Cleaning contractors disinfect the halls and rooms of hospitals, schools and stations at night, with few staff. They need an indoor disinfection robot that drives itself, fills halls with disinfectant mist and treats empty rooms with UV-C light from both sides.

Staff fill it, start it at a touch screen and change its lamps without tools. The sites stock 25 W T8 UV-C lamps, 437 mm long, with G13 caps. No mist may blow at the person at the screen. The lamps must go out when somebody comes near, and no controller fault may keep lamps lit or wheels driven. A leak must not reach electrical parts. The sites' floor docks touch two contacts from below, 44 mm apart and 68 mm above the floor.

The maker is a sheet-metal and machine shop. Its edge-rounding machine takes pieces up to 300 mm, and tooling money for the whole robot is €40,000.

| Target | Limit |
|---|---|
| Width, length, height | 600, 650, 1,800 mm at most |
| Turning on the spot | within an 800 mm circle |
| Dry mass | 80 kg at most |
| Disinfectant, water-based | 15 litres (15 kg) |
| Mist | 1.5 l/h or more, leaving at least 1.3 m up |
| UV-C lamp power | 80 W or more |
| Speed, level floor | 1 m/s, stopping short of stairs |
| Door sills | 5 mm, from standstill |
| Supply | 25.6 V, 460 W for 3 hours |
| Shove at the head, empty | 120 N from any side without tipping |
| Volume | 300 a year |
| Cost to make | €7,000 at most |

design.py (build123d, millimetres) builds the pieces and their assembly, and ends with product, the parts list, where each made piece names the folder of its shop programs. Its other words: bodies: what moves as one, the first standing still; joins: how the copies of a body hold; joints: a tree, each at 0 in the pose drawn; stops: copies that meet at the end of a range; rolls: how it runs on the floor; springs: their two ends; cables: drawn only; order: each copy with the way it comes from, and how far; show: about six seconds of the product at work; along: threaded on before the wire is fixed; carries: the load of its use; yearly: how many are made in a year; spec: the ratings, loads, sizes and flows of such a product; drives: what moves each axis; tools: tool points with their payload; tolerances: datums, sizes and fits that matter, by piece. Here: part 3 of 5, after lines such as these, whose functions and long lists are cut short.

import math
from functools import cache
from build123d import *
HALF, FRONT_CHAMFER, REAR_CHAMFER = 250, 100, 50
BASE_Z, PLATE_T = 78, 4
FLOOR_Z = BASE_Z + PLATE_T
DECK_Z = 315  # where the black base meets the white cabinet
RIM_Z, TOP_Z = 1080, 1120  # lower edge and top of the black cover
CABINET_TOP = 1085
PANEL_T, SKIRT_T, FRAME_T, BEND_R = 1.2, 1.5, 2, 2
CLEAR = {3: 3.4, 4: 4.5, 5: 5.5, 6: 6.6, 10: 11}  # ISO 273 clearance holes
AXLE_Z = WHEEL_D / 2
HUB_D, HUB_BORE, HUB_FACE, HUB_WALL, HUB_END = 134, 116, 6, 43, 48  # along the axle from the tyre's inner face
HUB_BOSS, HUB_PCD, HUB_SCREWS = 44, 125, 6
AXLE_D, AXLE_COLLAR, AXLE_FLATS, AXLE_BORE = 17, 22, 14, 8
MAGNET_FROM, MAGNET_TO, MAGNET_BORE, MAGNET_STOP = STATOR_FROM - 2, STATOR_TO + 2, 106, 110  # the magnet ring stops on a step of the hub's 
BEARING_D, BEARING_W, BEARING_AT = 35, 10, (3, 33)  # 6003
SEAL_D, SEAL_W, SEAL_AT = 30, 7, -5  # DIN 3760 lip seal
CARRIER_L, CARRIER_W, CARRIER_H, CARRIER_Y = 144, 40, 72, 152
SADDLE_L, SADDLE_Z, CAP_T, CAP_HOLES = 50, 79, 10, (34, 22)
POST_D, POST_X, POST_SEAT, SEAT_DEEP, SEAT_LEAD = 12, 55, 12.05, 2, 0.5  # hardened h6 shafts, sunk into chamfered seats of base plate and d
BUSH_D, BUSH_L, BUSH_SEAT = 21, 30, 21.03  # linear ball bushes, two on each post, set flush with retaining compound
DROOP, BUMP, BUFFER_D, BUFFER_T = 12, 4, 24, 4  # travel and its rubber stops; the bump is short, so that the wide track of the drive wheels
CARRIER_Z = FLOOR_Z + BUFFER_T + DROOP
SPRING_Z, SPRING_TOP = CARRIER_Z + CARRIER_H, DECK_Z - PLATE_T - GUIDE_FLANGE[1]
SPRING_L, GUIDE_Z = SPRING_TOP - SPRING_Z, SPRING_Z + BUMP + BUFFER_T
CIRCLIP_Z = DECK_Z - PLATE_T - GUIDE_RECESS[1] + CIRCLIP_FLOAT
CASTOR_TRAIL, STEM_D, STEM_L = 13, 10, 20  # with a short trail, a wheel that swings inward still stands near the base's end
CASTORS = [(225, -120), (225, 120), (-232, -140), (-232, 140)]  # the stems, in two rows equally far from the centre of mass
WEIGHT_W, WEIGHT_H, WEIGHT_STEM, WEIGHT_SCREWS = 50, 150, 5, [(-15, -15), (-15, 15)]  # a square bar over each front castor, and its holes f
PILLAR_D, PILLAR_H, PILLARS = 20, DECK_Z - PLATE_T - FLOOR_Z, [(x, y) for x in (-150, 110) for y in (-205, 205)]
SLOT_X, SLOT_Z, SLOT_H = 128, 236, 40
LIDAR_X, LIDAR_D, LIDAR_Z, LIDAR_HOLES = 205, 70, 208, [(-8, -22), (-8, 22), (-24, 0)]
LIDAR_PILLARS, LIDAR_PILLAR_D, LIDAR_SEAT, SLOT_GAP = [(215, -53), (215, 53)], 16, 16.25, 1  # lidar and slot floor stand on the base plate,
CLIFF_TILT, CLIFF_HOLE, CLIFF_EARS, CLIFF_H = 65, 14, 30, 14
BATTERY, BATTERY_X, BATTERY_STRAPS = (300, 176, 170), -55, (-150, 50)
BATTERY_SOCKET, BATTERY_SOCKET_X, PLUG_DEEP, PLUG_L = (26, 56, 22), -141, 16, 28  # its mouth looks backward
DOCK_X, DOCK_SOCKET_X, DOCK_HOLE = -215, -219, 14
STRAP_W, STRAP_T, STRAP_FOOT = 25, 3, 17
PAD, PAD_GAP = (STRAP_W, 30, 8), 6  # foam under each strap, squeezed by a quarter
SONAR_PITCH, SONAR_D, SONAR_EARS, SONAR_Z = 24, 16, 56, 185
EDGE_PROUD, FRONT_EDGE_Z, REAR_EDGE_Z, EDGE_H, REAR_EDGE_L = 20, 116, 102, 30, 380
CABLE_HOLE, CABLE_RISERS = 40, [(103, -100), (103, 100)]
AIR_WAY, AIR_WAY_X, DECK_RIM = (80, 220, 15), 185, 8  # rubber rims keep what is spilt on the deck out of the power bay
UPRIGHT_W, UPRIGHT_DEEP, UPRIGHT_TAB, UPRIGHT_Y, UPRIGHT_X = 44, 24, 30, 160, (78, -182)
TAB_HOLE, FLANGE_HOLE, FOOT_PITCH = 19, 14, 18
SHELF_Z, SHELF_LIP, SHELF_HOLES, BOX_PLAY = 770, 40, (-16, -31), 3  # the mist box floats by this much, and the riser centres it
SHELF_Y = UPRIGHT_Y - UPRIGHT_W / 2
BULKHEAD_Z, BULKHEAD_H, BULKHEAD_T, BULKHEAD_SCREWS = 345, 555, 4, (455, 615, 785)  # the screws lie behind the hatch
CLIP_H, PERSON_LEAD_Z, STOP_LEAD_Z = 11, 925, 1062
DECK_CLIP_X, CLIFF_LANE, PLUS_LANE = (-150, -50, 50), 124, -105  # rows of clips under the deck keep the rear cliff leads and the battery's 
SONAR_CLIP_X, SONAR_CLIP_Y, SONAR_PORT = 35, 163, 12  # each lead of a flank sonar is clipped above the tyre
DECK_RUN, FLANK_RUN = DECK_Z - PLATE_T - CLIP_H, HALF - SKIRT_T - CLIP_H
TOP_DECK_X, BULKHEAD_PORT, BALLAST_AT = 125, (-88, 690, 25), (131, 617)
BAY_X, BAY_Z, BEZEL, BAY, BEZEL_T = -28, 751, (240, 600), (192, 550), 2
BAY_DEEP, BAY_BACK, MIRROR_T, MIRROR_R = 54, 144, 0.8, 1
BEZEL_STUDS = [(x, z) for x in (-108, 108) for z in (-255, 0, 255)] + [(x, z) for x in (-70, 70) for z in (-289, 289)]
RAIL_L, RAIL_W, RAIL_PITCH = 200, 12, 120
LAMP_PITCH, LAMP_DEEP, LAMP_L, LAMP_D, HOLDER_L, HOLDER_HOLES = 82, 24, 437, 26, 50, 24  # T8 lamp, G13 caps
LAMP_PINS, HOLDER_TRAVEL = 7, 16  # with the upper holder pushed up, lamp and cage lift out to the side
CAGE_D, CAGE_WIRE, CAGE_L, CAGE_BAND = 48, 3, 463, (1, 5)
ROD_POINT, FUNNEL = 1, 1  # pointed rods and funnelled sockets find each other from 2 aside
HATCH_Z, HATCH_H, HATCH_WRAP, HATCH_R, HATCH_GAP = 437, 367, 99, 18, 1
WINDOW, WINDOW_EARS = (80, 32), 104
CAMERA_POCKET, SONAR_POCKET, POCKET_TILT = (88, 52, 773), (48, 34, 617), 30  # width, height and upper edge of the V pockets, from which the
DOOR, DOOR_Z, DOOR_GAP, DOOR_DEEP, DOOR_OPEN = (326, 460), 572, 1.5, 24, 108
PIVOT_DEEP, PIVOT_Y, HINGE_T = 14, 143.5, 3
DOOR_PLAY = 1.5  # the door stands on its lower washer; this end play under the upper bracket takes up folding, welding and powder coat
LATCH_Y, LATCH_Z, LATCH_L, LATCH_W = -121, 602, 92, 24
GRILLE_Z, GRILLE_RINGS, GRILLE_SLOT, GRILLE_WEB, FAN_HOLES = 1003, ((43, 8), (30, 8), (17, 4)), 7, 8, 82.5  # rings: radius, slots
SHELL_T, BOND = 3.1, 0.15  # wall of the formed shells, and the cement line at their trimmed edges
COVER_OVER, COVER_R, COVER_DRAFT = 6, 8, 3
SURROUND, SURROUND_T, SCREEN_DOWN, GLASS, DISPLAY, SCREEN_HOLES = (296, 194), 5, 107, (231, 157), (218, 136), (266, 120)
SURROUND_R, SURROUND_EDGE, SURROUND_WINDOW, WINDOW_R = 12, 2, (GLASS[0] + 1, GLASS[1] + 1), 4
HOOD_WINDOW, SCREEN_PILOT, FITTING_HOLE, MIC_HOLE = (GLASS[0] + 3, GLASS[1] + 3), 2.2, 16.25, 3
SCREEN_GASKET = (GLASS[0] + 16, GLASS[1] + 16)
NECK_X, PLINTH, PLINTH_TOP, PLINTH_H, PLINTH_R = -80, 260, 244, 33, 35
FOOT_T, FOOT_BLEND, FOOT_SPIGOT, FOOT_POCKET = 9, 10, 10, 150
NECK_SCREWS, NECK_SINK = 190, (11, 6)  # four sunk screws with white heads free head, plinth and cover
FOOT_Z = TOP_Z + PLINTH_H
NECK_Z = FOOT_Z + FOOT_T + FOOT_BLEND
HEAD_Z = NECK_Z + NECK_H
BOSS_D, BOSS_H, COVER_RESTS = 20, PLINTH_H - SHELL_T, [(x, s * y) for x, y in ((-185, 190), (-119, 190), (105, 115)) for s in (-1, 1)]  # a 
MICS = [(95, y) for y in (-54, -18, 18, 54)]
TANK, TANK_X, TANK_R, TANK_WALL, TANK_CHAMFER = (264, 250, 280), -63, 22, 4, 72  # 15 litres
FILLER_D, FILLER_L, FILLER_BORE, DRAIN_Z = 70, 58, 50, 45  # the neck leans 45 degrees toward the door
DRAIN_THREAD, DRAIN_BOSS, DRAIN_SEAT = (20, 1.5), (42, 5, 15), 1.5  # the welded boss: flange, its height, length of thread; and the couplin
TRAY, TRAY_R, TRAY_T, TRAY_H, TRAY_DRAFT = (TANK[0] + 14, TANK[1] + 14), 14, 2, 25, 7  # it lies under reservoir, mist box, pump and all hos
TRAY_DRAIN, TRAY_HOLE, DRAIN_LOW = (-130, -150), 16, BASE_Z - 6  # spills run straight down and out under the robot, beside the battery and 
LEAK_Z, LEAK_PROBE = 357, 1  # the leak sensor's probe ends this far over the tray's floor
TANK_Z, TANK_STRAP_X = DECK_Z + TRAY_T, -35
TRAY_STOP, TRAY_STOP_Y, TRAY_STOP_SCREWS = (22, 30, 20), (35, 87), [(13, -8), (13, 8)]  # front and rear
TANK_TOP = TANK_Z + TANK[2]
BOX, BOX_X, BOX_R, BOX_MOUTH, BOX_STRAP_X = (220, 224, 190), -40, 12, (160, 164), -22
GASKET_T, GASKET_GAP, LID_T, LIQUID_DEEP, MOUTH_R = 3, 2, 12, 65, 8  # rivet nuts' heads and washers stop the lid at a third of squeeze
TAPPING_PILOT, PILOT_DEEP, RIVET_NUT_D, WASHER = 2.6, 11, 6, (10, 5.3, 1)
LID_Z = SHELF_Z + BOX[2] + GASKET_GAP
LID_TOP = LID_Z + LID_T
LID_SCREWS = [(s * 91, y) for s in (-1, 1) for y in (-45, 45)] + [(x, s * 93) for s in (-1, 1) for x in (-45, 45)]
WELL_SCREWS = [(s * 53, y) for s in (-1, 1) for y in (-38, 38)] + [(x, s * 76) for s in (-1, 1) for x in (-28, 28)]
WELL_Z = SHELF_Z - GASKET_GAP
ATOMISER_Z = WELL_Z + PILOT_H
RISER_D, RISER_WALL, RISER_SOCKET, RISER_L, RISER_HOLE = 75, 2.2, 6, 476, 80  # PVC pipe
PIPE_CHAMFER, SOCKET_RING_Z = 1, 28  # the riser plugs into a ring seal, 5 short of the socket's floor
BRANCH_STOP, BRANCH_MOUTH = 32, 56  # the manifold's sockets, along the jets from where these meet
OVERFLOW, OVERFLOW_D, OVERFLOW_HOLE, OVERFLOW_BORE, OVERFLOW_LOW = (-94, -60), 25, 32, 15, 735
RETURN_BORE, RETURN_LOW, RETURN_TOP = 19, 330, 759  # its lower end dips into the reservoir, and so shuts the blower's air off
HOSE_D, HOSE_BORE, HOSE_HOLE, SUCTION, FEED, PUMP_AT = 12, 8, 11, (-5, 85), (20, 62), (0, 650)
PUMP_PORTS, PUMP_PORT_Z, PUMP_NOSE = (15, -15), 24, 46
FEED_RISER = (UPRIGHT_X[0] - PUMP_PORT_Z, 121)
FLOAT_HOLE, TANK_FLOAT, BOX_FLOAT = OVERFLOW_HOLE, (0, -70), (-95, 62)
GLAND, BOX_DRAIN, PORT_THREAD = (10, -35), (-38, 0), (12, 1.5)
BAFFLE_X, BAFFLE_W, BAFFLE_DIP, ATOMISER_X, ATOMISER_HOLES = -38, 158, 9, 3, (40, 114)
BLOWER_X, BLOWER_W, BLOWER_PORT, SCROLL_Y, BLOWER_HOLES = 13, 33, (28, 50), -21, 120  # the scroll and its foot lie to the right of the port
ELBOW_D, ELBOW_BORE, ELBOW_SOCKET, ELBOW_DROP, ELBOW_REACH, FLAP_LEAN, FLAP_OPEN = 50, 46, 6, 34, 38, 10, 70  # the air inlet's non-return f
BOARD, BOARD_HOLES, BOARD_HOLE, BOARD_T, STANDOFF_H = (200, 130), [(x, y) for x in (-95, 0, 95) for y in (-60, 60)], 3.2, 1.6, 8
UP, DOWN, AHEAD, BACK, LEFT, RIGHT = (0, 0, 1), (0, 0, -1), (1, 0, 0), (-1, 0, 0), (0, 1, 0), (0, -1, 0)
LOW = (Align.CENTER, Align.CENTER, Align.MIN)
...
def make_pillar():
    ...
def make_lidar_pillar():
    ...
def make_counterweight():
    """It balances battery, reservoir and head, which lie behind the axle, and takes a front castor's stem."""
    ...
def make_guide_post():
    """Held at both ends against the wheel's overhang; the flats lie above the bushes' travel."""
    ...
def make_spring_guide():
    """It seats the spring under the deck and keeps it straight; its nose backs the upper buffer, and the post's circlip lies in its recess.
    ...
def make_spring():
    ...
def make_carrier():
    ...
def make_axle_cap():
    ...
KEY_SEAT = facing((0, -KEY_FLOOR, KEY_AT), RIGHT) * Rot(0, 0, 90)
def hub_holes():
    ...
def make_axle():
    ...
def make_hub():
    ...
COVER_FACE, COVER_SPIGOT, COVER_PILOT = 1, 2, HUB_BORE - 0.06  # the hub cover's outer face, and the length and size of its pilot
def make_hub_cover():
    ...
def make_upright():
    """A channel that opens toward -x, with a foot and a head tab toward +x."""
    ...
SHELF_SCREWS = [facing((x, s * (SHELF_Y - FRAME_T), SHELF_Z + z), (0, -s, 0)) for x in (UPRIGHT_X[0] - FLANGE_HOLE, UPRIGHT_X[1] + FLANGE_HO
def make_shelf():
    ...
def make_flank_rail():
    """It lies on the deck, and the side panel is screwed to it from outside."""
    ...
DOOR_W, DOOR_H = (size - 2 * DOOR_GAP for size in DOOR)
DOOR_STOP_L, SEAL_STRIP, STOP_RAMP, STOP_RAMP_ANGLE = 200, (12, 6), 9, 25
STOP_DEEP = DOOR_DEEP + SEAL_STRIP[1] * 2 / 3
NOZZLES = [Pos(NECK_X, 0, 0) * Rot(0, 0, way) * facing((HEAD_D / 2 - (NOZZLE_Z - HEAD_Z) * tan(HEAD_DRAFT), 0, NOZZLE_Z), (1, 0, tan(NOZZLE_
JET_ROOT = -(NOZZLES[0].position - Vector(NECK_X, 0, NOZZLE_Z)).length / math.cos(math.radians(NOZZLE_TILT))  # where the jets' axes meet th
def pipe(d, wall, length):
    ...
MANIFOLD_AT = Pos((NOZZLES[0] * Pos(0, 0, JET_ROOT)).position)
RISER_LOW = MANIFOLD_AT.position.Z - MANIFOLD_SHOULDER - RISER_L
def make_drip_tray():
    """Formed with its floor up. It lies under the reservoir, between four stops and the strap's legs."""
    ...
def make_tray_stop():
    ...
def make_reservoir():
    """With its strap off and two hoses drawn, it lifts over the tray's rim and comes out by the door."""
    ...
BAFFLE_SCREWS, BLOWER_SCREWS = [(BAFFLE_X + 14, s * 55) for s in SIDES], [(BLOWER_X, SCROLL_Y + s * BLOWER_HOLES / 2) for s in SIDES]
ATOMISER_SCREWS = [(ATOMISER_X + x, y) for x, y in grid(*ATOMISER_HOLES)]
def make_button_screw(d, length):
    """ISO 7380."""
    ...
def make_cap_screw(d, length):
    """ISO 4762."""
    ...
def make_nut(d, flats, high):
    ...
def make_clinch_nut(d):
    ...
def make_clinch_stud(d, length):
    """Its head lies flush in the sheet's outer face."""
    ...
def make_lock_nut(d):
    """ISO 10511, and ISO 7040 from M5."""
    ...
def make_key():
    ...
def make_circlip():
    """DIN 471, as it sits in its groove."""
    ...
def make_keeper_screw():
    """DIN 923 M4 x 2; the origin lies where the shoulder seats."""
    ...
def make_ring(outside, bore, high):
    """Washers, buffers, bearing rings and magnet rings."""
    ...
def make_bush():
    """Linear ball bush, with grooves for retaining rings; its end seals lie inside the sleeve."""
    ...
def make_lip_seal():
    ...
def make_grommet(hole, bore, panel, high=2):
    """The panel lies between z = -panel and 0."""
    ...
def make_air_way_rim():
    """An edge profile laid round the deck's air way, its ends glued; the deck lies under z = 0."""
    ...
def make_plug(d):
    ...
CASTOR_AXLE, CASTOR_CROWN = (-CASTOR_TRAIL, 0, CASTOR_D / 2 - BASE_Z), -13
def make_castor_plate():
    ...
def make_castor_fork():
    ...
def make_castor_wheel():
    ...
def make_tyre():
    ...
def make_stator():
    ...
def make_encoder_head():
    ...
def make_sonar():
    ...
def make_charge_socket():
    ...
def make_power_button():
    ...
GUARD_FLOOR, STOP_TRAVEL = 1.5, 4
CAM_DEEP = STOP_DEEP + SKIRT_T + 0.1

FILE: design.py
def make_latch_handle():
    with BuildPart() as handle:
        with BuildSketch(Plane.XY.offset(3.1)):
            with Locations((0, LATCH_W / 2 - LATCH_L / 2)):
                SlotOverall(LATCH_L - 9, LATCH_W - 9, rotation=90)
        extrude(amount=4)
        fillet(handle.edges().group_by(Axis.Z)[-1], 1.5)
        disc(9, -CAM_DEEP, 3.1)
        block(6, 6, -CAM_DEEP - 2.5, -CAM_DEEP)
        disc(4, -CAM_DEEP - 2.5, -CAM_DEEP + 8, mode=CUT)
    return handle.part


def make_latch_cam():
    with BuildPart() as cam:
        block(48, 16, -CAM_DEEP - 2.6, -CAM_DEEP, [(16, 0)], radius=5)
        block(6.1, 6.1, -CAM_DEEP - 3, -CAM_DEEP, mode=CUT)
        block(3, 3, -CAM_DEEP, 2.5 - CAM_DEEP, [(6.5, 0)])  # stop lug
        for side in SIDES:  # ramps that draw the door onto its seal
            prism([(side * 2, -CAM_DEEP), (side * 8, -CAM_DEEP), (side * 8, -CAM_DEEP - 1.9)], Plane.YZ.offset(12), 30, CUT)
    return cam.part


def make_front_edge():
    """A rubber safety edge on its rail, mitred round both chamfers."""
    corners = plan()[1:5]
    with BuildPart() as edge:
        with BuildSketch(Plane.XY.offset(-EDGE_H / 2)) as outline:
            outside = beside(corners, -EDGE_PROUD)
            Polygon(*outside, *corners[::-1], align=None)
            for point in outside[1:3]:
                fillet(outline.vertices().sort_by_distance(point)[0], EDGE_PROUD + 5)
        extrude(amount=EDGE_H, dir=UP)
        skin = [e for e in edge.edges().filter_by(Plane.XY) if e.center().X + abs(e.center().Y) > sum(corners[2]) + 25 or e.center().X > HALF + 15]
        fillet(skin, 9)
        block(3 * HALF, 2 * (HALF + COVER_OVER), -EDGE_H, EDGE_H, mode=Mode.INTERSECT)
        holes(spread(FRONT_EDGE_SCREWS, [(0, 0)]), 4, Pos(0, 0, FRONT_EDGE_Z), 9)
    return edge.part


def make_rear_edge():
    with BuildPart() as edge:
        block(REAR_EDGE_L, EDGE_H + 4, 0, EDGE_PROUD + 2)
        fillet(edge.edges().filter_by(Axis.X).group_by(Axis.Z)[-1], 10)
        holes(REAR_EDGE_SCREWS, 4, facing((-HALF, 0, REAR_EDGE_Z), BACK), 9)
    return edge.part


def make_lidar():
    with BuildPart() as lidar:
        turned((0, 0), (LIDAR_D / 2, 0), (LIDAR_D / 2, 36), (LIDAR_D / 2 - 2, 37), (LIDAR_D / 2 - 2, 50), (LIDAR_D / 2, 51), (LIDAR_D / 2, 54), (LIDAR_D / 2 - 2, 56), (0, 56))
        disc(3, 0, 8, LIDAR_HOLES, CUT)
    return lidar.part


SCREEN_EAR, SCREEN_DEEP = 1.5, 20


def make_screen_case():
    face = SURROUND_T - 0.5
    with BuildPart() as case:
        block(SCREEN_HOLES[0] + 12, SCREEN_HOLES[1] + 14, -SHELL_T - SCREEN_EAR, -SHELL_T, radius=4)
        block(SCREEN_GASKET[0] + 6, SCREEN_GASKET[1] + 6, -SCREEN_DEEP, -SHELL_T, radius=5)
        block(SCREEN_GASKET[0] + 1, SCREEN_GASKET[1] + 1, -SHELL_T - GASKET_GAP, -SHELL_T, radius=MOUTH_R, mode=CUT)  # the gasket's groove
        block(*GLASS, -SHELL_T - GASKET_GAP, face, radius=WINDOW_R)
        block(DISPLAY[0] + 2.4, DISPLAY[1] + 2.4, face - 1, face, [(0, 2)], mode=CUT)
        disc(3.2, -SCREEN_DEEP, 0, grid(*SCREEN_HOLES), CUT)
    return case.part


def make_screen_gasket():
    """Closed-cell EPDM foam, drawn at its free thickness; the hood squeezes it by a third."""
    with BuildPart() as foam:
        block(*SCREEN_GASKET, 0, GASKET_T, radius=MOUTH_R)
        block(*GLASS, 0, GASKET_T, radius=WINDOW_R, mode=CUT)
    return foam.part


def make_screen_display():
    with BuildPart() as display:
        block(*DISPLAY, SURROUND_T - 1.5, SURROUND_T - 0.5, [(0, 2)])
    return display.part


def make_microphones():
    with BuildPart() as array:
        block(22, 130, -2.6, 0, radius=2)
        block(8, 14, -8, -2.6)
        disc(MIC_HOLE, -1.5, 0, [(0, y) for _, y in MICS], CUT)
    return array.part


@cache
def make_lamp():
    with BuildPart() as lamp:
        Cylinder(LAMP_D / 2, LAMP_L)
        disc(2.35, -LAMP_L / 2 - LAMP_PINS, LAMP_L / 2 + LAMP_PINS, grid(12.7, 0))  # G13 pins
        Cylinder(LAMP_D / 2 - 1, LAMP_L - 20, mode=CUT)
    return lamp.part


def cage_points():
    return grid(CAGE_D / math.sqrt(2), CAGE_D / math.sqrt(2))


def holder_cup(low):
    """The cup and its flange, with the sockets of the lamp's pins and of the cage's rods."""
    nose = (BAY[1] - LAMP_L) / 2
    turned((0, low), (20, low), (20, HOLDER_L - 8), (27, HOLDER_L - 8), (27, HOLDER_L), (15, HOLDER_L), (15, nose), (0, nose))
    disc(2.5, nose - LAMP_PINS - 0.5, nose, grid(12.7, 0), CUT)  # G13
    disc(CAGE_WIRE + 0.1, (BAY[1] - CAGE_L) / 2, HOLDER_L, cage_points(), CUT)
    for d, mouth, points in ((2.5, nose, grid(12.7, 0)), (CAGE_WIRE + 0.1, HOLDER_L, cage_points())):
        with Locations(*[(x, y, mouth - FUNNEL) for x, y in points]):
            Cone(d / 2, d / 2 + FUNNEL, FUNNEL, align=LOW, mode=CUT)


@cache
def make_lamp_holder():
    with BuildPart() as holder:
        holder_cup(0)
        disc(3, 0, 9, grid(HOLDER_HOLES, 0), CUT)
    return holder.part


@cache
def make_holder_stem():
    with BuildPart() as stem:
        disc(36, 0, 2 * HOLDER_TRAVEL)
        disc(3, 0, 9, grid(HOLDER_HOLES, 0), CUT)
    return stem.part


@cache
def make_holder_plunger():
    with BuildPart() as plunger:
        holder_cup(HOLDER_TRAVEL)
        disc(36.1, 0, 3 * HOLDER_TRAVEL, mode=CUT)
    return plunger.part


# Electric units
def feet(name, width, height, radius=3):
    _, pitch, screw, foot = UNITS[name]
    block(width, height, 0, foot, radius=radius)
    disc(CLEAR[screw], 0, foot, grid(*pitch), CUT)


def fins(width, height, low, high, count):
    block(width / count / 2, height, low, high, [((k + 0.5) * width / count - width / 2, 0) for k in range(count)], mode=CUT)


PLUG_GRIP = 0.06


def plug_nose(place, width, height, deep, mode=Mode.ADD):
    """One corner is cut off, so that it goes in one way only; the plug is a little larger than its socket, which grips it."""
    x, y = ((size + PLUG_GRIP * (mode == Mode.ADD)) / 2 for size in (width, height))
    prism([(-x, -y), (x, -y), (x, y - 3), (x - 3, y), (-x, y)], Plane(place).offset(-deep), deep, mode)


BATTERY_NOSE, DOCK_NOSE = (BATTERY_SOCKET[1] - 10, BATTERY_SOCKET[2] - 8, PLUG_DEEP), (9, 8, 9)


def make_battery():
    """No live metal shows: power, charge and data contacts lie deep in one socket."""
    with BuildPart() as battery:
        block(*BATTERY[:2], 0, BATTERY[2], radius=8)
        block(*BATTERY_SOCKET[:2], BATTERY[2], BATTERY[2] + BATTERY_SOCKET[2], [(BATTERY_SOCKET_X + BATTERY_SOCKET[0] / 2, 0)], radius=2)
        plug_nose(BATTERY_MOUTH, *BATTERY_NOSE, CUT)
    return battery.part


def make_battery_plug():
    with BuildPart() as plug:
        block(BATTERY_SOCKET[1], BATTERY_SOCKET[2] - 1, 0, PLUG_L, radius=3)
        plug_nose(Location(), *BATTERY_NOSE)
    return plug.part


def make_dock_plug():
    with BuildPart() as plug:
        disc(DOCK_HOLE + 2, 0, PLUG_L)
        plug_nose(Location(), *DOCK_NOSE)
    return plug.part


@cache
def make_cliff_sensor():
    """Its nose reaches through the plate that carries it, and looks down toward +x; in the slot it ends above the lidar's plane."""
    with BuildPart() as sensor:
        disc(CLIFF_HOLE - 2, -PLATE_T - 8, 0)
        split(bisect_by=Plane((3, 0, -PLATE_T - 4), z_dir=(tan(CLIFF_TILT), 0, -1)), keep=Keep.BOTTOM)
        feet("Cliff sensor", 18, 40)
        block(18, 20, 3, CLIFF_H, radius=2)
    return sensor.part


def make_motor_driver():
    with BuildPart() as driver:
        feet("Motor driver", 97, 150)
        block(97, 130, 3, 31, radius=2)
        fins(60, 110, 26, 31, 8)
        block(10, 110, 31, 41, [(-42, 0)])  # plugs of supply, motors, encoders and bus
    return driver.part


def make_contactor():
    with BuildPart() as contactor:
        feet("Contactor", 68, 42, 10)
        disc(42, 3, 56)
        disc(7, 56, 68, grid(20, 0))
        block(2, 36, 56, 70)
    return contactor.part


def make_main_fuse():
    with BuildPart() as fuse:
        feet("Main fuse", 74, 28)
        block(50, 28, 3, 28, radius=4)
    return fuse.part


def make_loudspeaker():
    with BuildPart() as speaker:
        feet("Loudspeaker", 66, 66, 8)
        turned((0, 3), (30, 3), (20, 22), (22.5, 22), (22.5, 36), (0, 36))
        turned((0, 0), (28, 0), (9, 14), (0, 10), mode=CUT)
    return speaker.part


def make_dock_contacts():
    with BuildPart() as dock:
        feet("Dock contacts", 30, 102)
        block(30, 76, 3, 8, radius=3)
        block(24, 24, 8, 10, grid(0, 44), radius=2)
        disc(DOCK_HOLE - 0.5, -PLATE_T, 0, [(DOCK_SOCKET_X - DOCK_X, 0)])  # its socket stands flush in the base plate
        plug_nose(Pos(DOCK_SOCKET_X - DOCK_X, 0, -PLATE_T) * Rot(180, 0, 0), *DOCK_NOSE, CUT)
    return dock.part


@cache
def make_ballast():
    with BuildPart() as ballast:
        feet("Ballast", 138, 42)
        block(114, 42, 3, 30, radius=2)
    return ballast.part


def make_main_computer():
    with BuildPart() as computer:
        feet("Main computer", 120, 100)
        block(44, 44, 3, 18, [(0, 6)])
        fins(40, 60, 8, 18, 7)
        block(16, 20, 3, 17, [(x, -40) for x in (-30, -10, 10, 30)])  # sockets
        block(60, 7, 3, 11, [(0, 44)])
    return computer.part


def make_navigation_computer():
    with BuildPart() as computer:
        feet("Navigation computer", 126, 110)
        block(106, 110, 3, 42, radius=3)
        fins(100, 110, 32, 42, 12)
    return computer.part


@cache
def make_converter():
    with BuildPart() as converter:
        feet("Logic converter", 108, 74)
        block(84, 74, 3, 32, radius=3)
        fins(80, 74, 22, 32, 10)
    return converter.part


@cache
def make_fuse_block():
    with BuildPart() as fuses:
        feet("Fuse block", 90, 60)
        block(66, 60, 3, 22, radius=3)
        block(5, 19, 22, 32, [(x, 6) for x in range(-25, 26, 10)])
    return fuses.part


def make_leak_sensor():
    """Its probe hangs in the tray's front bay."""
    with BuildPart() as sensor:
        feet("Leak sensor", 52, 20)
        block(28, 20, 3, 16, radius=2)
        with Locations(facing((0, 0, 9), RIGHT)):
            Cylinder(5, LEAK_Z - TANK_Z - LEAK_PROBE - 4, align=LOW)
            with Locations((-2.5, 0), (2.5, 0)):
                Cylinder(1, LEAK_Z - TANK_Z - LEAK_PROBE, align=LOW)  # electrodes
    return sensor.part


def make_pump():
    with BuildPart() as pump:
        feet("Pump", 36, 76)
        block(36, 36, 0, 3, mode=CUT)
        block(44, 50, 3, 45, radius=4)
        with Locations(facing((0, 0, PUMP_PORT_Z), AHEAD)):
            Cylinder(18, 72, align=LOW)  # motor
        with Locations(*[facing((0, y, PUMP_PORT_Z), BACK) for y in PUMP_PORTS]):
            Cylinder(HOSE_BORE / 2 + 0.15, PUMP_NOSE - 8, align=LOW)
            Cylinder(2.5, PUMP_NOSE - 8, align=LOW, mode=CUT)
    return pump.part


def hose(*points):
    with BuildPart() as tube:
        with BuildLine() as way:
            FilletPolyline(*points, radius=2 * HOSE_D)
        with BuildSketch(Plane(points[0], z_dir=Vector(points[1]) - Vector(points[0]))):
            Circle(HOSE_D / 2)
            Circle(HOSE_BORE / 2, mode=CUT)
        sweep(path=way.line)
    return tube.part


def pump_port(y, out):
    return (UNITS["Pump"][0][0] * Pos(-out, y, PUMP_PORT_Z)).position


def make_suction_hose():
    start, turn = pump_port(PUMP_PORTS[1], 24), pump_port(PUMP_PORTS[1], SUCTION[1] - PUMP_AT[0])
    return hose(start, turn, (*SUCTION, turn.Z), (*SUCTION, TANK_Z + 10))


def make_feed_hose():
    """It rises over the tray, through the shelf; it ends above the liquid, so nothing siphons."""
    start, over = pump_port(PUMP_PORTS[0], 24), LID_TOP + 45
    return hose(start, (*FEED_RISER, start.Z), (*FEED_RISER, over), (*FEED, over), (*FEED, LID_Z - 40))


def make_return_hose():
    return pipe(OVERFLOW_D, (OVERFLOW_D - RETURN_BORE) / 2, RETURN_TOP - RETURN_LOW)


def make_drain_hose():
    return pipe(HOSE_D, (HOSE_D - HOSE_BORE) / 2, TANK_Z + 2 - DRAIN_LOW)


def make_dip_tube():
    start, turn = ((DRAIN * Pos(0, 0, -deep)).position for deep in (14, 60))
    return hose(start, turn, (turn.X, turn.Y, TANK_Z + TANK_WALL + 3))


@cache
def make_hose_clip(d):
    with BuildPart() as clip:
        disc(d + 0.6, -3.5, 3.5)
        block(4, 6, -3.5, 3.5, [(d / 2 + 1.5, 0)], radius=1)  # the ear, pinched shut
        disc(d - 0.6, -3.5, 3.5, mode=CUT)
    return clip.part


def make_box_drain():
    with BuildPart() as coupling:
        turned((0, 8), (6, 8), (6, 24), (9, 24), (9, 0), (6, 0), (6, -10), (3.5, -10), (3.5, 2), (0, 2))
        hexagon(18, 0, 5)
        block(10, 4, 15, 22, [(0, 10)])  # thumb latch
    return coupling.part


def make_drain_boss():
    """It is spun into the reservoir's wall until its flange melts on."""
    (flange_d, high, length), bore = DRAIN_BOSS, DRAIN_THREAD[0] / 2
    with BuildPart() as boss:
        turned((bore, high), (flange_d / 2 - 3, high), (flange_d / 2, high - 3), (flange_d / 2, 0), (OVERFLOW_HOLE / 2, 0), (OVERFLOW_HOLE / 2, -TANK_WALL), (OVERFLOW_HOLE / 2 - 2, high - length), (bore, high - length))
    return boss.part


def make_drain_coupling():
    """The origin lies where its sealing ring seats on the boss."""
    barb, thread, length = HOSE_BORE / 2 + 0.15, DRAIN_THREAD[0] / 2, DRAIN_BOSS[2]
    with BuildPart() as coupling:
        hexagon(24, DRAIN_SEAT, 7)
        turned((0, 4), (6, 4), (6, 22), (10, 22), (10, DRAIN_SEAT), (13, DRAIN_SEAT), (13, 0), (thread, 0), (thread, 1 - length), (thread - 1, -length), (barb, -length), (barb, -length - 18), (0, -length - 18))
        disc(12, 4, 22, mode=CUT)
        disc(5, -length - 18, 0, mode=CUT)
        block(10, 4, 12, 20, [(0, 11)])  # thumb latch
    return coupling.part


SOCKET_GROOVE = RISER_D / 2 + 3.1


def make_riser_socket():
    """Its flared mouth catches the riser from 4 aside."""
    r, bore, low, high = RISER_D / 2, RISER_D / 2 - RISER_WALL, SOCKET_RING_Z, SOCKET_RING_Z + 7
    with BuildPart() as socket:
        turned((bore, -RISER_SOCKET), (r, -RISER_SOCKET), (r, 0), (r + 2.7, 3), (r + 2.7, low - 2), (r + 5.5, low - 2), (r + 5.5, high + 10), (r + 4, high + 10), (r + 0.4, high + 2), (r + 0.4, high),
               (SOCKET_GROOVE, high), (SOCKET_GROOVE, low), (r + 0.4, low), (r + 0.4, 4), (bore, 4))
    return socket.part


def make_socket_ring():
    """Its lip is drawn free, a fifth of its height into the riser."""
    r, low, high = RISER_D / 2, SOCKET_RING_Z, SOCKET_RING_Z + 7
    with BuildPart() as ring:
        turned((SOCKET_GROOVE, low), (SOCKET_GROOVE, high), (r + 1.5, high), (r - 0.8, low + 2.5), (r - 0.8, low + 1.5), (r + 1.5, low))
    return ring.part


def make_atomiser():
    """Its lead leaves by its underside."""
    with BuildPart() as atomiser:
        block(64, ATOMISER_HOLES[1] + 10, 0, 1.5, radius=3)
        block(64, ATOMISER_HOLES[1] - 12, 1.5, 38, radius=2)
        disc(CLEAR[4], 0, 2, grid(*ATOMISER_HOLES), CUT)
        cells = [(x, y) for x in (-15, 15) for y in (-34, 0, 34)]
        disc(27, 38, 41, cells)
        disc(18, 35, 41, cells, CUT)
    return atomiser.part

def make_blower():
    with BuildPart() as blower:
        block(ELBOW_BORE + 10, BLOWER_HOLES + 12, 0, 3, [(0, SCROLL_Y)], radius=3)
        block(BLOWER_W, BLOWER_PORT[1] + 6, 3, 49)
        with Locations(facing((0, SCROLL_Y, 49), AHEAD)):
            Cylinder(48, BLOWER_W)
            with Locations((0, 0, BLOWER_W / 2)):
                Cylinder(32, 56, mode=CUT)  # inlet
                with Locations((0, 0, -28)):
                    Cylinder(17, 20, align=LOW)
        block(*BLOWER_PORT, 0, 30, mode=CUT)
        block(BLOWER_PORT[0], BLOWER_PORT[1] / 2, 30, 60, [(0, BLOWER_PORT[1] / 4)], mode=CUT)  # the scroll's throat
        disc(CLEAR[4], 0, 3, [(0, y) for _, y in BLOWER_SCREWS], CUT)
    return blower.part


def make_air_elbow():
    """Its spigot stands in the lid; its mouth leans back, and carries the flap between two lugs."""
    bend = (0, 0, -ELBOW_DROP)
    with BuildPart() as elbow:
        for d, mode in ((ELBOW_D, Mode.ADD), (ELBOW_BORE, CUT)):
            with BuildLine() as way:
                FilletPolyline((0, 0, ELBOW_SOCKET), bend, (0, -2 * ELBOW_REACH, -ELBOW_DROP), radius=ELBOW_D / 2 + 2)
            with BuildSketch(Plane.XY.offset(ELBOW_SOCKET)):
                Circle(d / 2)
            sweep(path=way.line, mode=mode)
        split(bisect_by=Plane(FLAP_SEAT), keep=Keep.BOTTOM)
        with Locations(FLAP_PIVOT):
            with Locations((0, -1.5, -4.5)):
                Box(16, 7, 3)
            with Locations((-6.5, 0, -1), (6.5, 0, -1)):
                Box(3, 4, 6)
            Cylinder(1.05, 16, rotation=(0, 90, 0), mode=CUT)
    return elbow.part


def make_air_flap():
    """The origin lies in the middle of its seat."""
    pivot = (FLAP_SEAT.inverse() * FLAP_PIVOT).position
    with BuildPart() as flap:
        disc(ELBOW_D, 0, 1)
        block(9, 4, 0, 1, [(0, ELBOW_D / 2 + 1)])
        with Locations(pivot):
            Cylinder(1, 16, rotation=(0, 90, 0))
    return flap.part


@cache
def make_level_switch(length, *floats):
    """floats: how far the top of each lies under the wall."""
    with BuildPart() as switch:
        turned((0, 8), (6, 8), (6, 4), (16, 4), (16, 2), (OVERFLOW_D / 2, 2), (OVERFLOW_D / 2, -13), (4, -15), (4, -length), (0, -length))
        for down in floats:
            disc(22, -down - 24, -down)
    return switch.part


FAN_DEEP = 38


def make_fan_frame():
    with BuildPart() as frame:
        block(92, 92, -FAN_DEEP, 0, radius=5)
        disc(88.2, -FAN_DEEP, 0, mode=CUT)
        disc(37, -3, 0)
        block(90, 4, -3, 0)
        block(4, 90, -3, 0)
        disc(4.3, -FAN_DEEP, 0, grid(FAN_HOLES, FAN_HOLES), CUT)
    return frame.part


FILTER, HOLDER_T, PLENUM = (200, 140, 20), 2, 12


def make_filter_holder():
    """It lies on the fan's back, under the fan's nuts; the filter rests on its ledge, behind two catches."""
    width, height, top = FILTER[0] + 0.4, FILTER[1] + 0.4, PLENUM + FILTER[2]
    with BuildPart() as holder:
        block(width + 2 * HOLDER_T, height + 2 * HOLDER_T, 0, top + 3, radius=3)
        block(width - 8, height - 8, HOLDER_T, PLENUM, radius=3, mode=CUT)
        block(width, height, PLENUM, top + 3, mode=CUT)
        for s in SIDES:
            prism([(s * width / 2, top + 0.1), (s * (width / 2 - 0.8), top + 0.1), (s * width / 2, top + 3)], Plane.XZ, 10, both=True)
        disc(88, 0, HOLDER_T, mode=CUT)
        disc(CLEAR[4], 0, HOLDER_T, grid(FAN_HOLES, FAN_HOLES), CUT)
    return holder.part


def make_filter():
    """Pleats in a frame."""
    pleats, pitch, deep = 24, 8, FILTER[2]
    with BuildPart() as cassette:
        block(*FILTER[:2], 0, deep)
        for face, floor, shift, count in ((deep, 2, 0.5, pleats), (0, deep - 2, 1, pleats - 1)):
            for x in ((k + shift - pleats / 2) * pitch for k in range(count)):
                prism([(x - pitch / 2 + 0.6, face), (x + pitch / 2 - 0.6, face), (x, floor)], Plane.XZ, (FILTER[1] - pitch) / 2, CUT, both=True)
    return cassette.part


def make_fan_rotor():
    with BuildPart() as rotor:
        disc(37, 2 - FAN_DEEP, -3)
        with PolarLocations(30, 7):
            with Locations((0, 0, -FAN_DEEP / 2 - 1)):
                Box(25, 20, 1.2, rotation=(40, 0, 0))
    return rotor.part


# Where each copy stands
def level(points, z, way=UP):
    return [facing((x, y, z), way) for x, y in points]


def ahead(places, z):
    return [p * Pos(0, 0, z) for p in places]


def behind(places, wall):
    return spread(places, [(0, 0)], -wall, True)


CASTOR_AT = level(CASTORS, BASE_Z)
BEARINGS = [p * Pos(0, 0, z) for p in WHEELS for z in BEARING_AT]
REAR_EDGE = facing((-HALF, 0, REAR_EDGE_Z), BACK)
PIVOT_WASHERS = [Pos(PIVOT_DEEP - HALF, PIVOT_Y, DOOR_Z + s * (DOOR_H / 2 + 1)) * Rot(90 + 90 * s, 0, 0) for s in SIDES]
PIVOTS = [PIVOT_WASHERS[0], Pos(0, 0, DOOR_PLAY) * PIVOT_WASHERS[1]]
LAMPS = [bay * Pos(x, LAMP_DEEP, 0) for bay in BAYS for x, _ in grid(LAMP_PITCH, 0)]
HOLDERS = [lamp * Rot(turn, 0, 0) * Pos(0, 0, -BAY[1] / 2) for lamp in LAMPS for turn in (0, 180)]
BEZEL_STUD_AT = [bay * facing((x, 0, z), LEFT) for bay in BAYS for x, z in BEZEL_STUDS]
HATCH_STUDS = spread(HATCH_SONARS, grid(SONAR_EARS, 0), 0, True) + spread([DEPTH_CAMERA], grid(WINDOW_EARS, 0), 0, True)
NECK_POINTS = [(NECK_X + x, y) for x, y in grid(NECK_SCREWS, NECK_SCREWS)]
BULKHEAD_FIXINGS = spread([BULKHEAD], [(s * UPRIGHT_Y, z) for s in SIDES for z in BULKHEAD_SCREWS])
CLIPS = [*((s, PERSON_LEAD_Z, 2) for s in SIDES), (-1, GRILLE_Z, 2), *((s, STOP_LEAD_Z, 1) for s in SIDES)]  # side, height, and to how many uprights a lead is clipped
CLIP_AT = [facing((x, s * SHELF_Y, z), (0, -s, 0)) for s, z, count in CLIPS for x in (UPRIGHT_X[0] - FLANGE_HOLE, UPRIGHT_X[1] + FLANGE_HOLE)[:count]]
DECK_CLIP_POINTS = [*((x, y, 0) for y in (-CLIFF_LANE, PLUS_LANE, CLIFF_LANE) for x in DECK_CLIP_X),
                    *((x, -FLANK_RUN, 0) for x in (DECK_CLIP_X[0], -SONAR_CLIP_X)), (-SONAR_PORT, SONAR_CLIP_Y, 90)]  # x, y and the lead's heading
DECK_CLIP_AT = [facing((x, y, DECK_Z - PLATE_T), DOWN) * Rot(0, 0, turn) for x, y, turn in DECK_CLIP_POINTS]
SKIRT_CLIP_AT = [facing((SONAR_CLIP_X, s * (HALF - SKIRT_T), DECK_RUN), (0, -s, 0)) for s in SIDES]
STRAPS = {"Battery strap": [Pos(x, 0, FLOOR_Z + SKIRT_T) for x in BATTERY_STRAPS], "Tank strap": [Pos(TANK_STRAP_X, 0, DECK_Z)], "Box strap": [Pos(BOX_STRAP_X, 0, SHELF_Z)]}
PADS = [pad for (name, places), (_, height) in zip(STRAPS.items(), (BATTERY_STRAP, TANK_STRAP, BOX_STRAP)) for pad in spread(places, grid(0, PAD_PITCH[name]), height - PAD_GAP)]
AT = {
    "Base plate": [Pos(0, 0, BASE_Z)],
    "Castor plate": CASTOR_AT,
    "Castor fork": CASTOR_AT,
    "Castor wheel": [p * facing(CASTOR_AXLE, LEFT) for p in CASTOR_AT],
    "Castor nut": level(CASTORS[2:], FLOOR_Z),
    "Counterweight": WEIGHTS,
    "Counterweight screw": spread(WEIGHTS, WEIGHT_SCREWS, -PLATE_T, True),
    "Guide post": ahead(POSTS, -SEAT_DEEP),
    "Pillar": level(PILLARS, FLOOR_Z),
    "Lidar pillar": level(LIDAR_PILLARS, FLOOR_Z - SEAT_DEEP),
    "Base screw": level(POST_POINTS + PILLARS + LIDAR_PILLARS, BASE_Z, DOWN),
    "Buffer": POSTS + level(POST_POINTS, GUIDE_Z - BUFFER_T),
    "Carrier": CARRIERS,
    "Bush": spread(CARRIERS, grid(2 * POST_X, 0), CARRIER_H - BUSH_L) + spread(CARRIERS, grid(2 * POST_X, 0), BUSH_L, True),
    "Axle cap": ahead(CARRIERS, AXLE_Z - AXLE_FLATS / 2 - CARRIER_Z),
    "Axle cap screw": spread(CARRIERS, grid(*CAP_HOLES), AXLE_Z - AXLE_FLATS / 2 - CAP_T - CARRIER_Z, True),
    "Axle": WHEELS,
    "Key": [p * KEY_SEAT for p in WHEELS],
    "Stator": WHEELS,
    "Magnet ring": ahead(WHEELS, MAGNET_FROM),
    "Encoder head": WHEELS,
    "Encoder ring": ahead(WHEELS, HUB_FACE + COVER_SPIGOT),
    "Bearing inner ring": BEARINGS,
    "Bearing outer ring": BEARINGS,
    "Lip seal": ahead(WHEELS, SEAL_AT),
    "Hub": WHEELS,
    "Hub cover": WHEELS,
    "Hub screw": spread(WHEELS, hub_holes(), COVER_FACE, True),
    "Tyre": WHEELS,
    "Spring": ahead(POSTS, SPRING_Z - FLOOR_Z),
    "Spring guide": level(POST_POINTS, GUIDE_Z),
    "Circlip": level(POST_POINTS, CIRCLIP_Z),
    "Battery tray": [Pos(BATTERY_X, 0, FLOOR_Z)],
    "Battery stud": level(BATTERY_STUDS, FLOOR_Z),
    "Battery": [BATTERY_AT],
    "Battery strap": STRAPS["Battery strap"],
    "Strap pad": PADS,
    "Battery nut": level(BATTERY_STUDS, FLOOR_Z + SKIRT_T + STRAP_T),
    "Battery screw": level(BATTERY_SCREWS, FLOOR_Z + SKIRT_T),
    "Keeper screw": level(BATTERY_KEEPERS, FLOOR_Z),
    "Battery plug": [BATTERY_AT * BATTERY_MOUTH],
    "Motor driver": UNITS["Motor driver"][0],
    "Contactor": UNITS["Contactor"][0],
    "Main fuse": UNITS["Main fuse"][0],
    "Loudspeaker": UNITS["Loudspeaker"][0],
    "Dock contacts": UNITS["Dock contacts"][0],
    "Dock plug": level([(DOCK_SOCKET_X, 0)], FLOOR_Z),
    "Cliff sensor": REAR_CLIFFS + FRONT_CLIFFS,
    "Unit screw": unit_screws(["Motor driver", "Contactor", "Main fuse", "Dock contacts"]),
    "Loudspeaker screw": unit_screws(["Loudspeaker"]),
    "Cliff screw": unit_screws(["Cliff sensor"]),
    "Cliff stud": spread(FRONT_CLIFFS, grid(0, CLIFF_EARS), -SKIRT_T),
    "Cliff nut": spread(FRONT_CLIFFS, grid(0, CLIFF_EARS), UNITS["Cliff sensor"][3]),
    "Lidar bracket": [LIDAR_AT],
    "Lidar": [LIDAR_AT],
    "Lidar screw": spread([LIDAR_AT], LIDAR_HOLES, -FRAME_T, True),
    "Slot screw": level(LIDAR_PILLARS, SLOT_Z),
    "Front skirt": [Pos(0, 0, FLOOR_Z)],
    "Skirt brow": [Pos(0, 0, SLOT_Z + SLOT_H)],
    "Rear skirt": [Pos(0, 0, FLOOR_Z)],
    "Slot floor": [Pos(0, 0, SLOT_Z)],
    "Slot ceiling": [Pos(0, 0, SLOT_Z + SLOT_H)],
    "Skirt nut": level(SKIRT_SCREWS, FLOOR_Z + SKIRT_T),
    "Skirt screw": level(SKIRT_SCREWS, BASE_Z, DOWN),
    "Base sonar": ahead(BASE_SONARS, -SKIRT_T),
    "Base stud": spread(BASE_SONARS, grid(SONAR_EARS, 0), 0, True),
    "Base sonar nut": spread(BASE_SONARS, grid(SONAR_EARS, 0), -SKIRT_T - 3, True),
    "Front safety edge": [Pos(0, 0, FRONT_EDGE_Z)],
    "Rear safety edge": [REAR_EDGE],
    "Edge screw": behind(FRONT_EDGE_SCREWS + REAR_EDGE_SCREWS, SKIRT_T),
    "Charge socket": [CHARGE_SOCKET],
    "Socket nut": behind([CHARGE_SOCKET], SKIRT_T),
    "Power button": [POWER_BUTTON],
    "Power button nut": behind([POWER_BUTTON], SKIRT_T),
    "Deck": [Pos(0, 0, DECK_Z - PLATE_T)],
    "Deck screw": level(PILLARS + POST_POINTS, DECK_Z),
    "Deck grommet": level(CABLE_RISERS, DECK_Z),
    "Air way rim": [Pos(AIR_WAY_X, 0, DECK_Z)],
    "Flank rail": RAILS,
    "Rail screw": spread(RAILS, grid(RAIL_PITCH, 0), RAIL_W),
    "Drip tray": [TRAY_AT],
    "Tray seal": level([TRAY_DRAIN], TANK_Z),
    "Drain hose": level([TRAY_DRAIN], DRAIN_LOW),
    "Tray stop": TRAY_STOPS,
    "Tray screw": spread(TRAY_STOPS, TRAY_STOP_SCREWS, FRAME_T),
    "Reservoir": [TANK_AT],
    "Filler plug": [FILLER],
    "Drain boss": [DRAIN],
    "Drain coupling": ahead([DRAIN], DRAIN_BOSS[1]),
    "Dip tube": [Location()],
    "Tank level switch": level([TANK_FLOAT], TANK_TOP),
    "Pipe seal": level([OVERFLOW, TANK_FLOAT], TANK_TOP) + level([OVERFLOW], SHELF_Z, DOWN),
    "Tank strap": STRAPS["Tank strap"],
    "Tank strap screw": level(TANK_SCREWS, DECK_Z + STRAP_T),
    "Upright": UPRIGHTS,
    "Upright nut": spread(UPRIGHTS, [(TAB_HOLE, 0)], CABINET_TOP - DECK_Z - FRAME_T, True),
    "Upright screw": spread(UPRIGHTS, [(TAB_HOLE, s * FOOT_PITCH / 2) for s in SIDES], FRAME_T),
    "Shelf": [Pos(0, 0, SHELF_Z)],
    "Frame nut": behind(SHELF_SCREWS, 2 * FRAME_T) + behind(BULKHEAD_FIXINGS, FRAME_T),
    "Shelf nut": level(BOX_SCREWS, SHELF_Z - FRAME_T, DOWN),
    "Shelf screw": SHELF_SCREWS,
    "Shelf grommet": level([FEED_RISER], SHELF_Z),
    "Cable clip": CLIP_AT + DECK_CLIP_AT + SKIRT_CLIP_AT,
    "Mist box": [BOX_AT],
    "Overflow pipe": level([OVERFLOW], OVERFLOW_LOW),
    "Return hose": level([OVERFLOW], RETURN_LOW),
    "Return clip": [Pos(*OVERFLOW, RETURN_TOP - 10) * Rot(0, 0, 180)],
    "Lid gasket": [LID_AT * Pos(0, 0, -GASKET_GAP)],
    "Box lid": [LID_AT],
    "Baffle": [Pos(0, 0, LID_Z)],
    "Baffle screw": level(BAFFLE_SCREWS, LID_Z - SKIRT_T, DOWN),
    "Atomiser plate": [WELL_AT],
    "Plate gasket": [WELL_AT],
    "Plate nut": spread([WELL_AT], WELL_SCREWS, GASKET_GAP, True),
    "Plate washer": spread([WELL_AT], WELL_SCREWS),
    "Plate screw": spread([WELL_AT], WELL_SCREWS, -LID_T, True),
    "Atomiser": [Pos(ATOMISER_X, 0, ATOMISER_Z)],
    "Atomiser screw": level(ATOMISER_SCREWS, ATOMISER_Z + 1.5),
    "Atomiser gland": level([GLAND], WELL_Z - LID_T, DOWN),
    "Box drain": level([BOX_DRAIN], WELL_Z - LID_T, DOWN),
    "Blower": [Pos(BLOWER_X, 0, LID_TOP)],
    "Blower screw": level(BLOWER_SCREWS, LID_TOP + 3),
    "Air elbow": [ELBOW_AT],
    "Air flap": [ELBOW_AT * FLAP_SEAT],
    "Box level switch": level([BOX_FLOAT], LID_TOP),
    "Switch seal": level([BOX_FLOAT], LID_TOP),
    "Lid nut": spread([BOX_AT], LID_SCREWS, BOX[2]),
    "Lid washer": spread([BOX_AT], LID_SCREWS, BOX[2] + 1),
    "Riser socket": [Pos(NECK_X, 0, LID_TOP)],
    "Socket ring": [Pos(NECK_X, 0, LID_TOP)],
    "Lid screw": spread([LID_AT], LID_SCREWS, LID_T),
    "Box strap": STRAPS["Box strap"],
    "Box strap screw": level(BOX_SCREWS, SHELF_Z + STRAP_T),
    "Bulkhead": [BULKHEAD],
    "Bulkhead grommet": [BULKHEAD * Pos(*BULKHEAD_PORT[:2], BULKHEAD_T)],
    "Bulkhead screw": ahead(BULKHEAD_FIXINGS, BULKHEAD_T),
    "Ballast": UNITS["Ballast"][0],
    "Main computer": UNITS["Main computer"][0],
    "Navigation computer": UNITS["Navigation computer"][0],
    "Logic converter": UNITS["Logic converter"][0],
    "Mist converter": UNITS["Mist converter"][0],
    "Fuse block": UNITS["Fuse block"][0],
    "Pump": UNITS["Pump"][0],
    "Leak sensor": UNITS["Leak sensor"][0],
    "Module screw": unit_screws(["Ballast", "Logic converter", "Mist converter", "Fuse block", "Pump", "Leak sensor"]),
    "Computer screw": unit_screws(["Main computer", "Navigation computer"]),
    "Standoff": spread([BOARD_AT], BOARD_HOLES) + spread(UNITS["Main computer"][0], grid(*UNITS["Main computer"][1]), -STANDOFF_H),
    "IO board": ahead([BOARD_AT], STANDOFF_H),
    "Board screw": spread([BOARD_AT], BOARD_HOLES, STANDOFF_H + BOARD_T),
    "Suction hose": [Location()],
    "Feed hose": [Location()],
    "Hose clip": [UNITS["Pump"][0][0] * facing((8 - PUMP_NOSE + 7, y, PUMP_PORT_Z), BACK) * Rot(0, 0, 90) for y in PUMP_PORTS[::-1]],
    "Front panel": [Pos(0, 0, DECK_Z)],
    "Header": [Pos(0, 0, HATCH_Z + HATCH_H)],
    "Rear panel": [Pos(0, 0, DECK_Z)],
    "Side panel": BAYS,
    "Cabinet nut": level(TOP_SCREWS, CABINET_TOP - PANEL_T, DOWN) + level(REAR_SCREWS, DECK_Z + PANEL_T),
    "Cabinet screw": level(REAR_SCREWS, DECK_Z - PLATE_T, DOWN) + level(FRONT_SCREWS, DECK_Z + PANEL_T),
    "Flank screw": FLANK_SCREWS,
    "Hatch tab": HATCH_TABS,
    "Hatch seal": [Pos(0, 0, HATCH_Z)],
    "Hinge bracket": PIVOTS,
    "Door stop": [Pos(-HALF, -DOOR[0] / 2, DOOR_Z)],
    "Door seal": [facing((STOP_DEEP - HALF, SEAL_STRIP[0] / 2 - DOOR[0] / 2, DOOR_Z), BACK)],
    "Fan stud": spread([GRILLE], grid(FAN_HOLES, FAN_HOLES), 0, True),
    "Fan frame": ahead([GRILLE], -PANEL_T),
    "Fan rotor": ahead([GRILLE], -PANEL_T),
    "Filter holder": behind([GRILLE], PANEL_T + FAN_DEEP),
    "Mist filter": behind([GRILLE], PANEL_T + FAN_DEEP + PLENUM),
    "Fan nut": spread([GRILLE], grid(FAN_HOLES, FAN_HOLES), -PANEL_T - FAN_DEEP - HOLDER_T, True),
    "Person sensor": PERSON_SENSORS,
    "Person sensor nut": behind(PERSON_SENSORS, PANEL_T),
    "Camera": [CAMERA],
    "Camera nut": behind([CAMERA], PANEL_T),
    "Bezel": BAYS,
    "Bezel stud": BEZEL_STUD_AT,
    "Reflector": BAYS,
    "Bezel nut": ahead(BEZEL_STUD_AT, PANEL_T + MIRROR_T),
    "UV lamp": LAMPS,
    "Lamp holder": HOLDERS[::2],
    "Holder stem": HOLDERS[1::2],
    "Holder plunger": HOLDERS[1::2],
    "Guard rod": spread(LAMPS, cage_points(), -CAGE_L / 2),
    "Guard ring": [p * Rot(0, 0, 90) for p in LAMPS],
    "Holder screw": spread(HOLDERS, grid(HOLDER_HOLES, 0), -MIRROR_T, True),
    "Door": [DOOR_AT],
    "Pivot washer": PIVOT_WASHERS,
    "Pivot screw": PIVOTS,
    "Pivot nut": behind(PIVOTS, HINGE_T),
    "Latch body": [LATCH],
    "Latch handle": [LATCH],
    "Latch nut": behind([LATCH], PANEL_T),
    "Latch cam": [LATCH],
    "Cam screw": behind([LATCH], CAM_DEEP + 2.6),
    "Top deck": [Pos(0, 0, CABINET_TOP)],
    "Neck nut": level(NECK_POINTS, CABINET_TOP, DOWN),
    "Frame screw": spread(UPRIGHTS, [(TAB_HOLE, 0)], CABINET_TOP - DECK_Z + FRAME_T),
    "Top screw": level(TOP_SCREWS, CABINET_TOP + FRAME_T),
    "Top cover": [COVER_AT],
    "Boss": level(NECK_POINTS + COVER_RESTS, TOP_Z - SHELL_T) + level(NECK_POINTS, FOOT_Z - SHELL_T),
    "Screen surround": [SCREEN],
    "Screen case": [SCREEN],
    "Screen display": [SCREEN],

    "Screen gasket": ahead([SCREEN], -SHELL_T - GASKET_GAP),
    "Screen screw": spread([SCREEN], grid(*SCREEN_HOLES), -SHELL_T - SCREEN_EAR, True),
    "Microphones": [Pos(MICS[0][0], 0, TOP_Z - SHELL_T)],
    "Stop guard": [STOP_BUTTON],
    "Stop button body": ahead([STOP_BUTTON], GUARD_FLOOR),
    "Stop button head": ahead([STOP_BUTTON], GUARD_FLOOR),
    "Status lamp": [BEACON],
    "Cover nut": behind([STOP_BUTTON, BEACON], SHELL_T),
    "Plinth": [Pos(NECK_X, 0, TOP_Z)],
    "Neck foot": [Pos(NECK_X, 0, FOOT_Z)],
    "Neck washer": level(NECK_POINTS, FOOT_Z + FOOT_T - NECK_SINK[1]),
    "Neck screw": ahead(level(NECK_POINTS, FOOT_Z + FOOT_T - NECK_SINK[1]), WASHER[2]),
    "Neck half": [Pos(NECK_X, 0, NECK_Z) * Rot(0, 0, turn) for turn in (0, 180)],
    "Riser": [Pos(NECK_X, 0, RISER_LOW)],
    "Manifold": [MANIFOLD_AT],
    "Branch pipe": ahead(NOZZLES, JET_ROOT + BRANCH_STOP),
    "Head cap": [Pos(NECK_X, 0, HEAD_Z)],
    "Nozzle": NOZZLES,
    "Hatch": [Pos(0, 0, HATCH_Z)],
    "Camera pocket": [pocket_wall(CAMERA_POCKET)],
    "Sonar pocket": [pocket_wall(SONAR_POCKET)],
    "Hatch sonar": ahead(HATCH_SONARS, -PANEL_T),
    "Depth camera": ahead([DEPTH_CAMERA], -PANEL_T),
    "Hatch stud": HATCH_STUDS,
    "Hatch nut": ahead(HATCH_STUDS, PANEL_T + 3),
    "Hatch screw": HATCH_SCREWS,
}

if __name__ == "__main__":
    assembly = Compound(children=[
        *[at * make_base_plate() for at in AT["Base plate"]],  # Base plate
        *[at * make_castor_plate() for at in AT["Castor plate"]],  # Castor plate
        *[at * make_castor_fork() for at in AT["Castor fork"]],  # Castor fork
        *[at * make_castor_wheel() for at in AT["Castor wheel"]],  # Castor wheel
        *[at * make_lock_nut(STEM_D) for at in AT["Castor nut"]],  # Castor nut
        *[at * make_counterweight() for at in AT["Counterweight"]],  # Counterweight
        *[at * make_button_screw(6, 16) for at in AT["Counterweight screw"]],  # Counterweight screw
        *[at * make_guide_post() for at in AT["Guide post"]],  # Guide post
        *[at * make_pillar() for at in AT["Pillar"]],  # Pillar
        *[at * make_lidar_pillar() for at in AT["Lidar pillar"]],  # Lidar pillar
        *[at * make_button_screw(6, 16) for at in AT["Base screw"]],  # Base screw
        *[at * make_ring(BUFFER_D, POST_D - 0.4, BUFFER_T) for at in AT["Buffer"]],  # Buffer
        *[at * make_carrier() for at in AT["Carrier"]],  # Carrier
        *[at * make_bush() for at in AT["Bush"]],  # Bush
        *[at * make_axle_cap() for at in AT["Axle cap"]],  # Axle cap
        *[at * make_cap_screw(5, 20) for at in AT["Axle cap screw"]],  # Axle cap screw
        *[at * make_axle() for at in AT["Axle"]],  # Axle
        *[at * make_key() for at in AT["Key"]],  # Key
        *[at * make_stator() for at in AT["Stator"]],  # Stator
        *[at * make_ring(HUB_BORE - 0.1, MAGNET_BORE, MAGNET_TO - MAGNET_FROM) for at in AT["Magnet ring"]],  # Magnet ring
        *[at * make_encoder_head() for at in AT["Encoder head"]],  # Encoder head
        *[at * make_ring(54, HUB_BOSS + 0.1, 4.5) for at in AT["Encoder ring"]],  # Encoder ring
        *[at * make_ring(22.8, AXLE_D, BEARING_W) for at in AT["Bearing inner ring"]],  # Bearing inner ring
        *[at * make_ring(BEARING_D, 23, BEARING_W) for at in AT["Bearing outer ring"]],  # Bearing outer ring
        *[at * make_lip_seal() for at in AT["Lip seal"]],  # Lip seal
        *[at * make_hub() for at in AT["Hub"]],  # Hub
        *[at * make_hub_cover() for at in AT["Hub cover"]],  # Hub cover
        *[at * make_button_screw(4, 12) for at in AT["Hub screw"]],  # Hub screw
        *[at * make_tyre() for at in AT["Tyre"]],  # Tyre
        *[at * make_spring() for at in AT["Spring"]],  # Spring
        *[at * make_spring_guide() for at in AT["Spring guide"]],  # Spring guide
        *[at * make_circlip() for at in AT["Circlip"]],  # Circlip
        *[at * make_battery_tray() for at in AT["Battery tray"]],  # Battery tray
        *[at * make_clinch_stud(4, 12) for at in AT["Battery stud"]],  # Battery stud
        *[at * make_battery() for at in AT["Battery"]],  # Battery
        *[at * make_battery_strap() for at in AT["Battery strap"]],  # Battery strap
        *[at * make_strap_pad() for at in AT["Strap pad"]],  # Strap pad
        *[at * make_lock_nut(4) for at in AT["Battery nut"]],  # Battery nut
        *[at * make_button_screw(4, 6) for at in AT["Battery screw"]],  # Battery screw
        *[at * make_keeper_screw() for at in AT["Keeper screw"]],  # Keeper screw
        *[at * make_battery_plug() for at in AT["Battery plug"]],  # Battery plug
        *[at * make_motor_driver() for at in AT["Motor driver"]],  # Motor driver
        *[at * make_contactor() for at in AT["Contactor"]],  # Contactor
        *[at * make_main_fuse() for at in AT["Main fuse"]],  # Main fuse
        *[at * make_loudspeaker() for at in AT["Loudspeaker"]],  # Loudspeaker
        *[at * make_dock_contacts() for at in AT["Dock contacts"]],  # Dock contacts
        *[at * make_dock_plug() for at in AT["Dock plug"]],  # Dock plug
        *[at * make_cliff_sensor() for at in AT["Cliff sensor"]],  # Cliff sensor
        *[at * make_button_screw(4, 8) for at in AT["Unit screw"]],  # Unit screw
        *[at * make_button_screw(3, 8) for at in AT["Loudspeaker screw"]],  # Loudspeaker screw
        *[at * make_button_screw(3, 8) for at in AT["Cliff screw"]],  # Cliff screw
        *[at * make_clinch_stud(3, 10) for at in AT["Cliff stud"]],  # Cliff stud
        *[at * make_lock_nut(3) for at in AT["Cliff nut"]],  # Cliff nut
        *[at * make_lidar_bracket() for at in AT["Lidar bracket"]],  # Lidar bracket
        *[at * make_lidar() for at in AT["Lidar"]],  # Lidar
        *[at * make_button_screw(3, 8) for at in AT["Lidar screw"]],  # Lidar screw
        *[at * make_button_screw(6, 16) for at in AT["Slot screw"]],  # Slot screw
        *[at * make_front_skirt() for at in AT["Front skirt"]],  # Front skirt
        *[at * make_skirt_brow() for at in AT["Skirt brow"]],  # Skirt brow
        *[at * make_rear_skirt() for at in AT["Rear skirt"]],  # Rear skirt
        *[at * make_slot_floor() for at in AT["Slot floor"]],  # Slot floor
        *[at * make_slot_ceiling() for at in AT["Slot ceiling"]],  # Slot ceiling
        *[at * make_clinch_nut(4) for at in AT["Skirt nut"]],  # Skirt nut
        *[at * make_button_screw(4, 8) for at in AT["Skirt screw"]],  # Skirt screw
        *[at * make_sonar() for at in AT["Base sonar"]],  # Base sonar
        *[at * make_clinch_stud(3, 10) for at in AT["Base stud"]],  # Base stud
        *[at * make_lock_nut(3) for at in AT["Base sonar nut"]],  # Base sonar nut
        *[at * make_front_edge() for at in AT["Front safety edge"]],  # Front safety edge
        *[at * make_rear_edge() for at in AT["Rear safety edge"]],  # Rear safety edge
        *[at * make_button_screw(4, 8) for at in AT["Edge screw"]],  # Edge screw
        *[at * make_charge_socket() for at in AT["Charge socket"]],  # Charge socket
        *[at * make_nut(20, 26, 4) for at in AT["Socket nut"]],  # Socket nut
        *[at * make_power_button() for at in AT["Power button"]],  # Power button
        *[at * make_nut(19, 22, 3) for at in AT["Power button nut"]],  # Power button nut
        *[at * make_deck() for at in AT["Deck"]],  # Deck
        *[at * make_button_screw(6, 16) for at in AT["Deck screw"]],  # Deck screw
        *[at * make_grommet(CABLE_HOLE, CABLE_HOLE - 6, PLATE_T, DECK_RIM) for at in AT["Deck grommet"]],  # Deck grommet
        *[at * make_air_way_rim() for at in AT["Air way rim"]],  # Air way rim
        *[at * make_flank_rail() for at in AT["Flank rail"]],  # Flank rail
        *[at * make_button_screw(4, 16) for at in AT["Rail screw"]],  # Rail screw
        *[at * make_drip_tray() for at in AT["Drip tray"]],  # Drip tray
        *[at * make_grommet(TRAY_HOLE, HOSE_D - 0.6, TRAY_T) for at in AT["Tray seal"]],  # Tray seal
        *[at * make_drain_hose() for at in AT["Drain hose"]],  # Drain hose
        *[at * make_tray_stop() for at in AT["Tray stop"]],  # Tray stop
        *[at * make_button_screw(4, 6) for at in AT["Tray screw"]],  # Tray screw
        *[at * make_reservoir() for at in AT["Reservoir"]],  # Reservoir
        *[at * make_plug(FILLER_BORE) for at in AT["Filler plug"]],  # Filler plug
        *[at * make_drain_boss() for at in AT["Drain boss"]],  # Drain boss
        *[at * make_drain_coupling() for at in AT["Drain coupling"]],  # Drain coupling
        *[at * make_dip_tube() for at in AT["Dip tube"]],  # Dip tube
        *[at * make_level_switch(260, 17, 232) for at in AT["Tank level switch"]],  # Tank level switch
        *[at * make_grommet(OVERFLOW_HOLE, OVERFLOW_D - 1, TANK_WALL) for at in AT["Pipe seal"]],  # Pipe seal
        *[at * make_tank_strap() for at in AT["Tank strap"]],  # Tank strap
        *[at * make_button_screw(4, 8) for at in AT["Tank strap screw"]],  # Tank strap screw
        *[at * make_upright() for at in AT["Upright"]],  # Upright
        *[at * make_clinch_nut(5) for at in AT["Upright nut"]],  # Upright nut
        *[at * make_button_screw(4, 6) for at in AT["Upright screw"]],  # Upright screw
        *[at * make_shelf() for at in AT["Shelf"]],  # Shelf
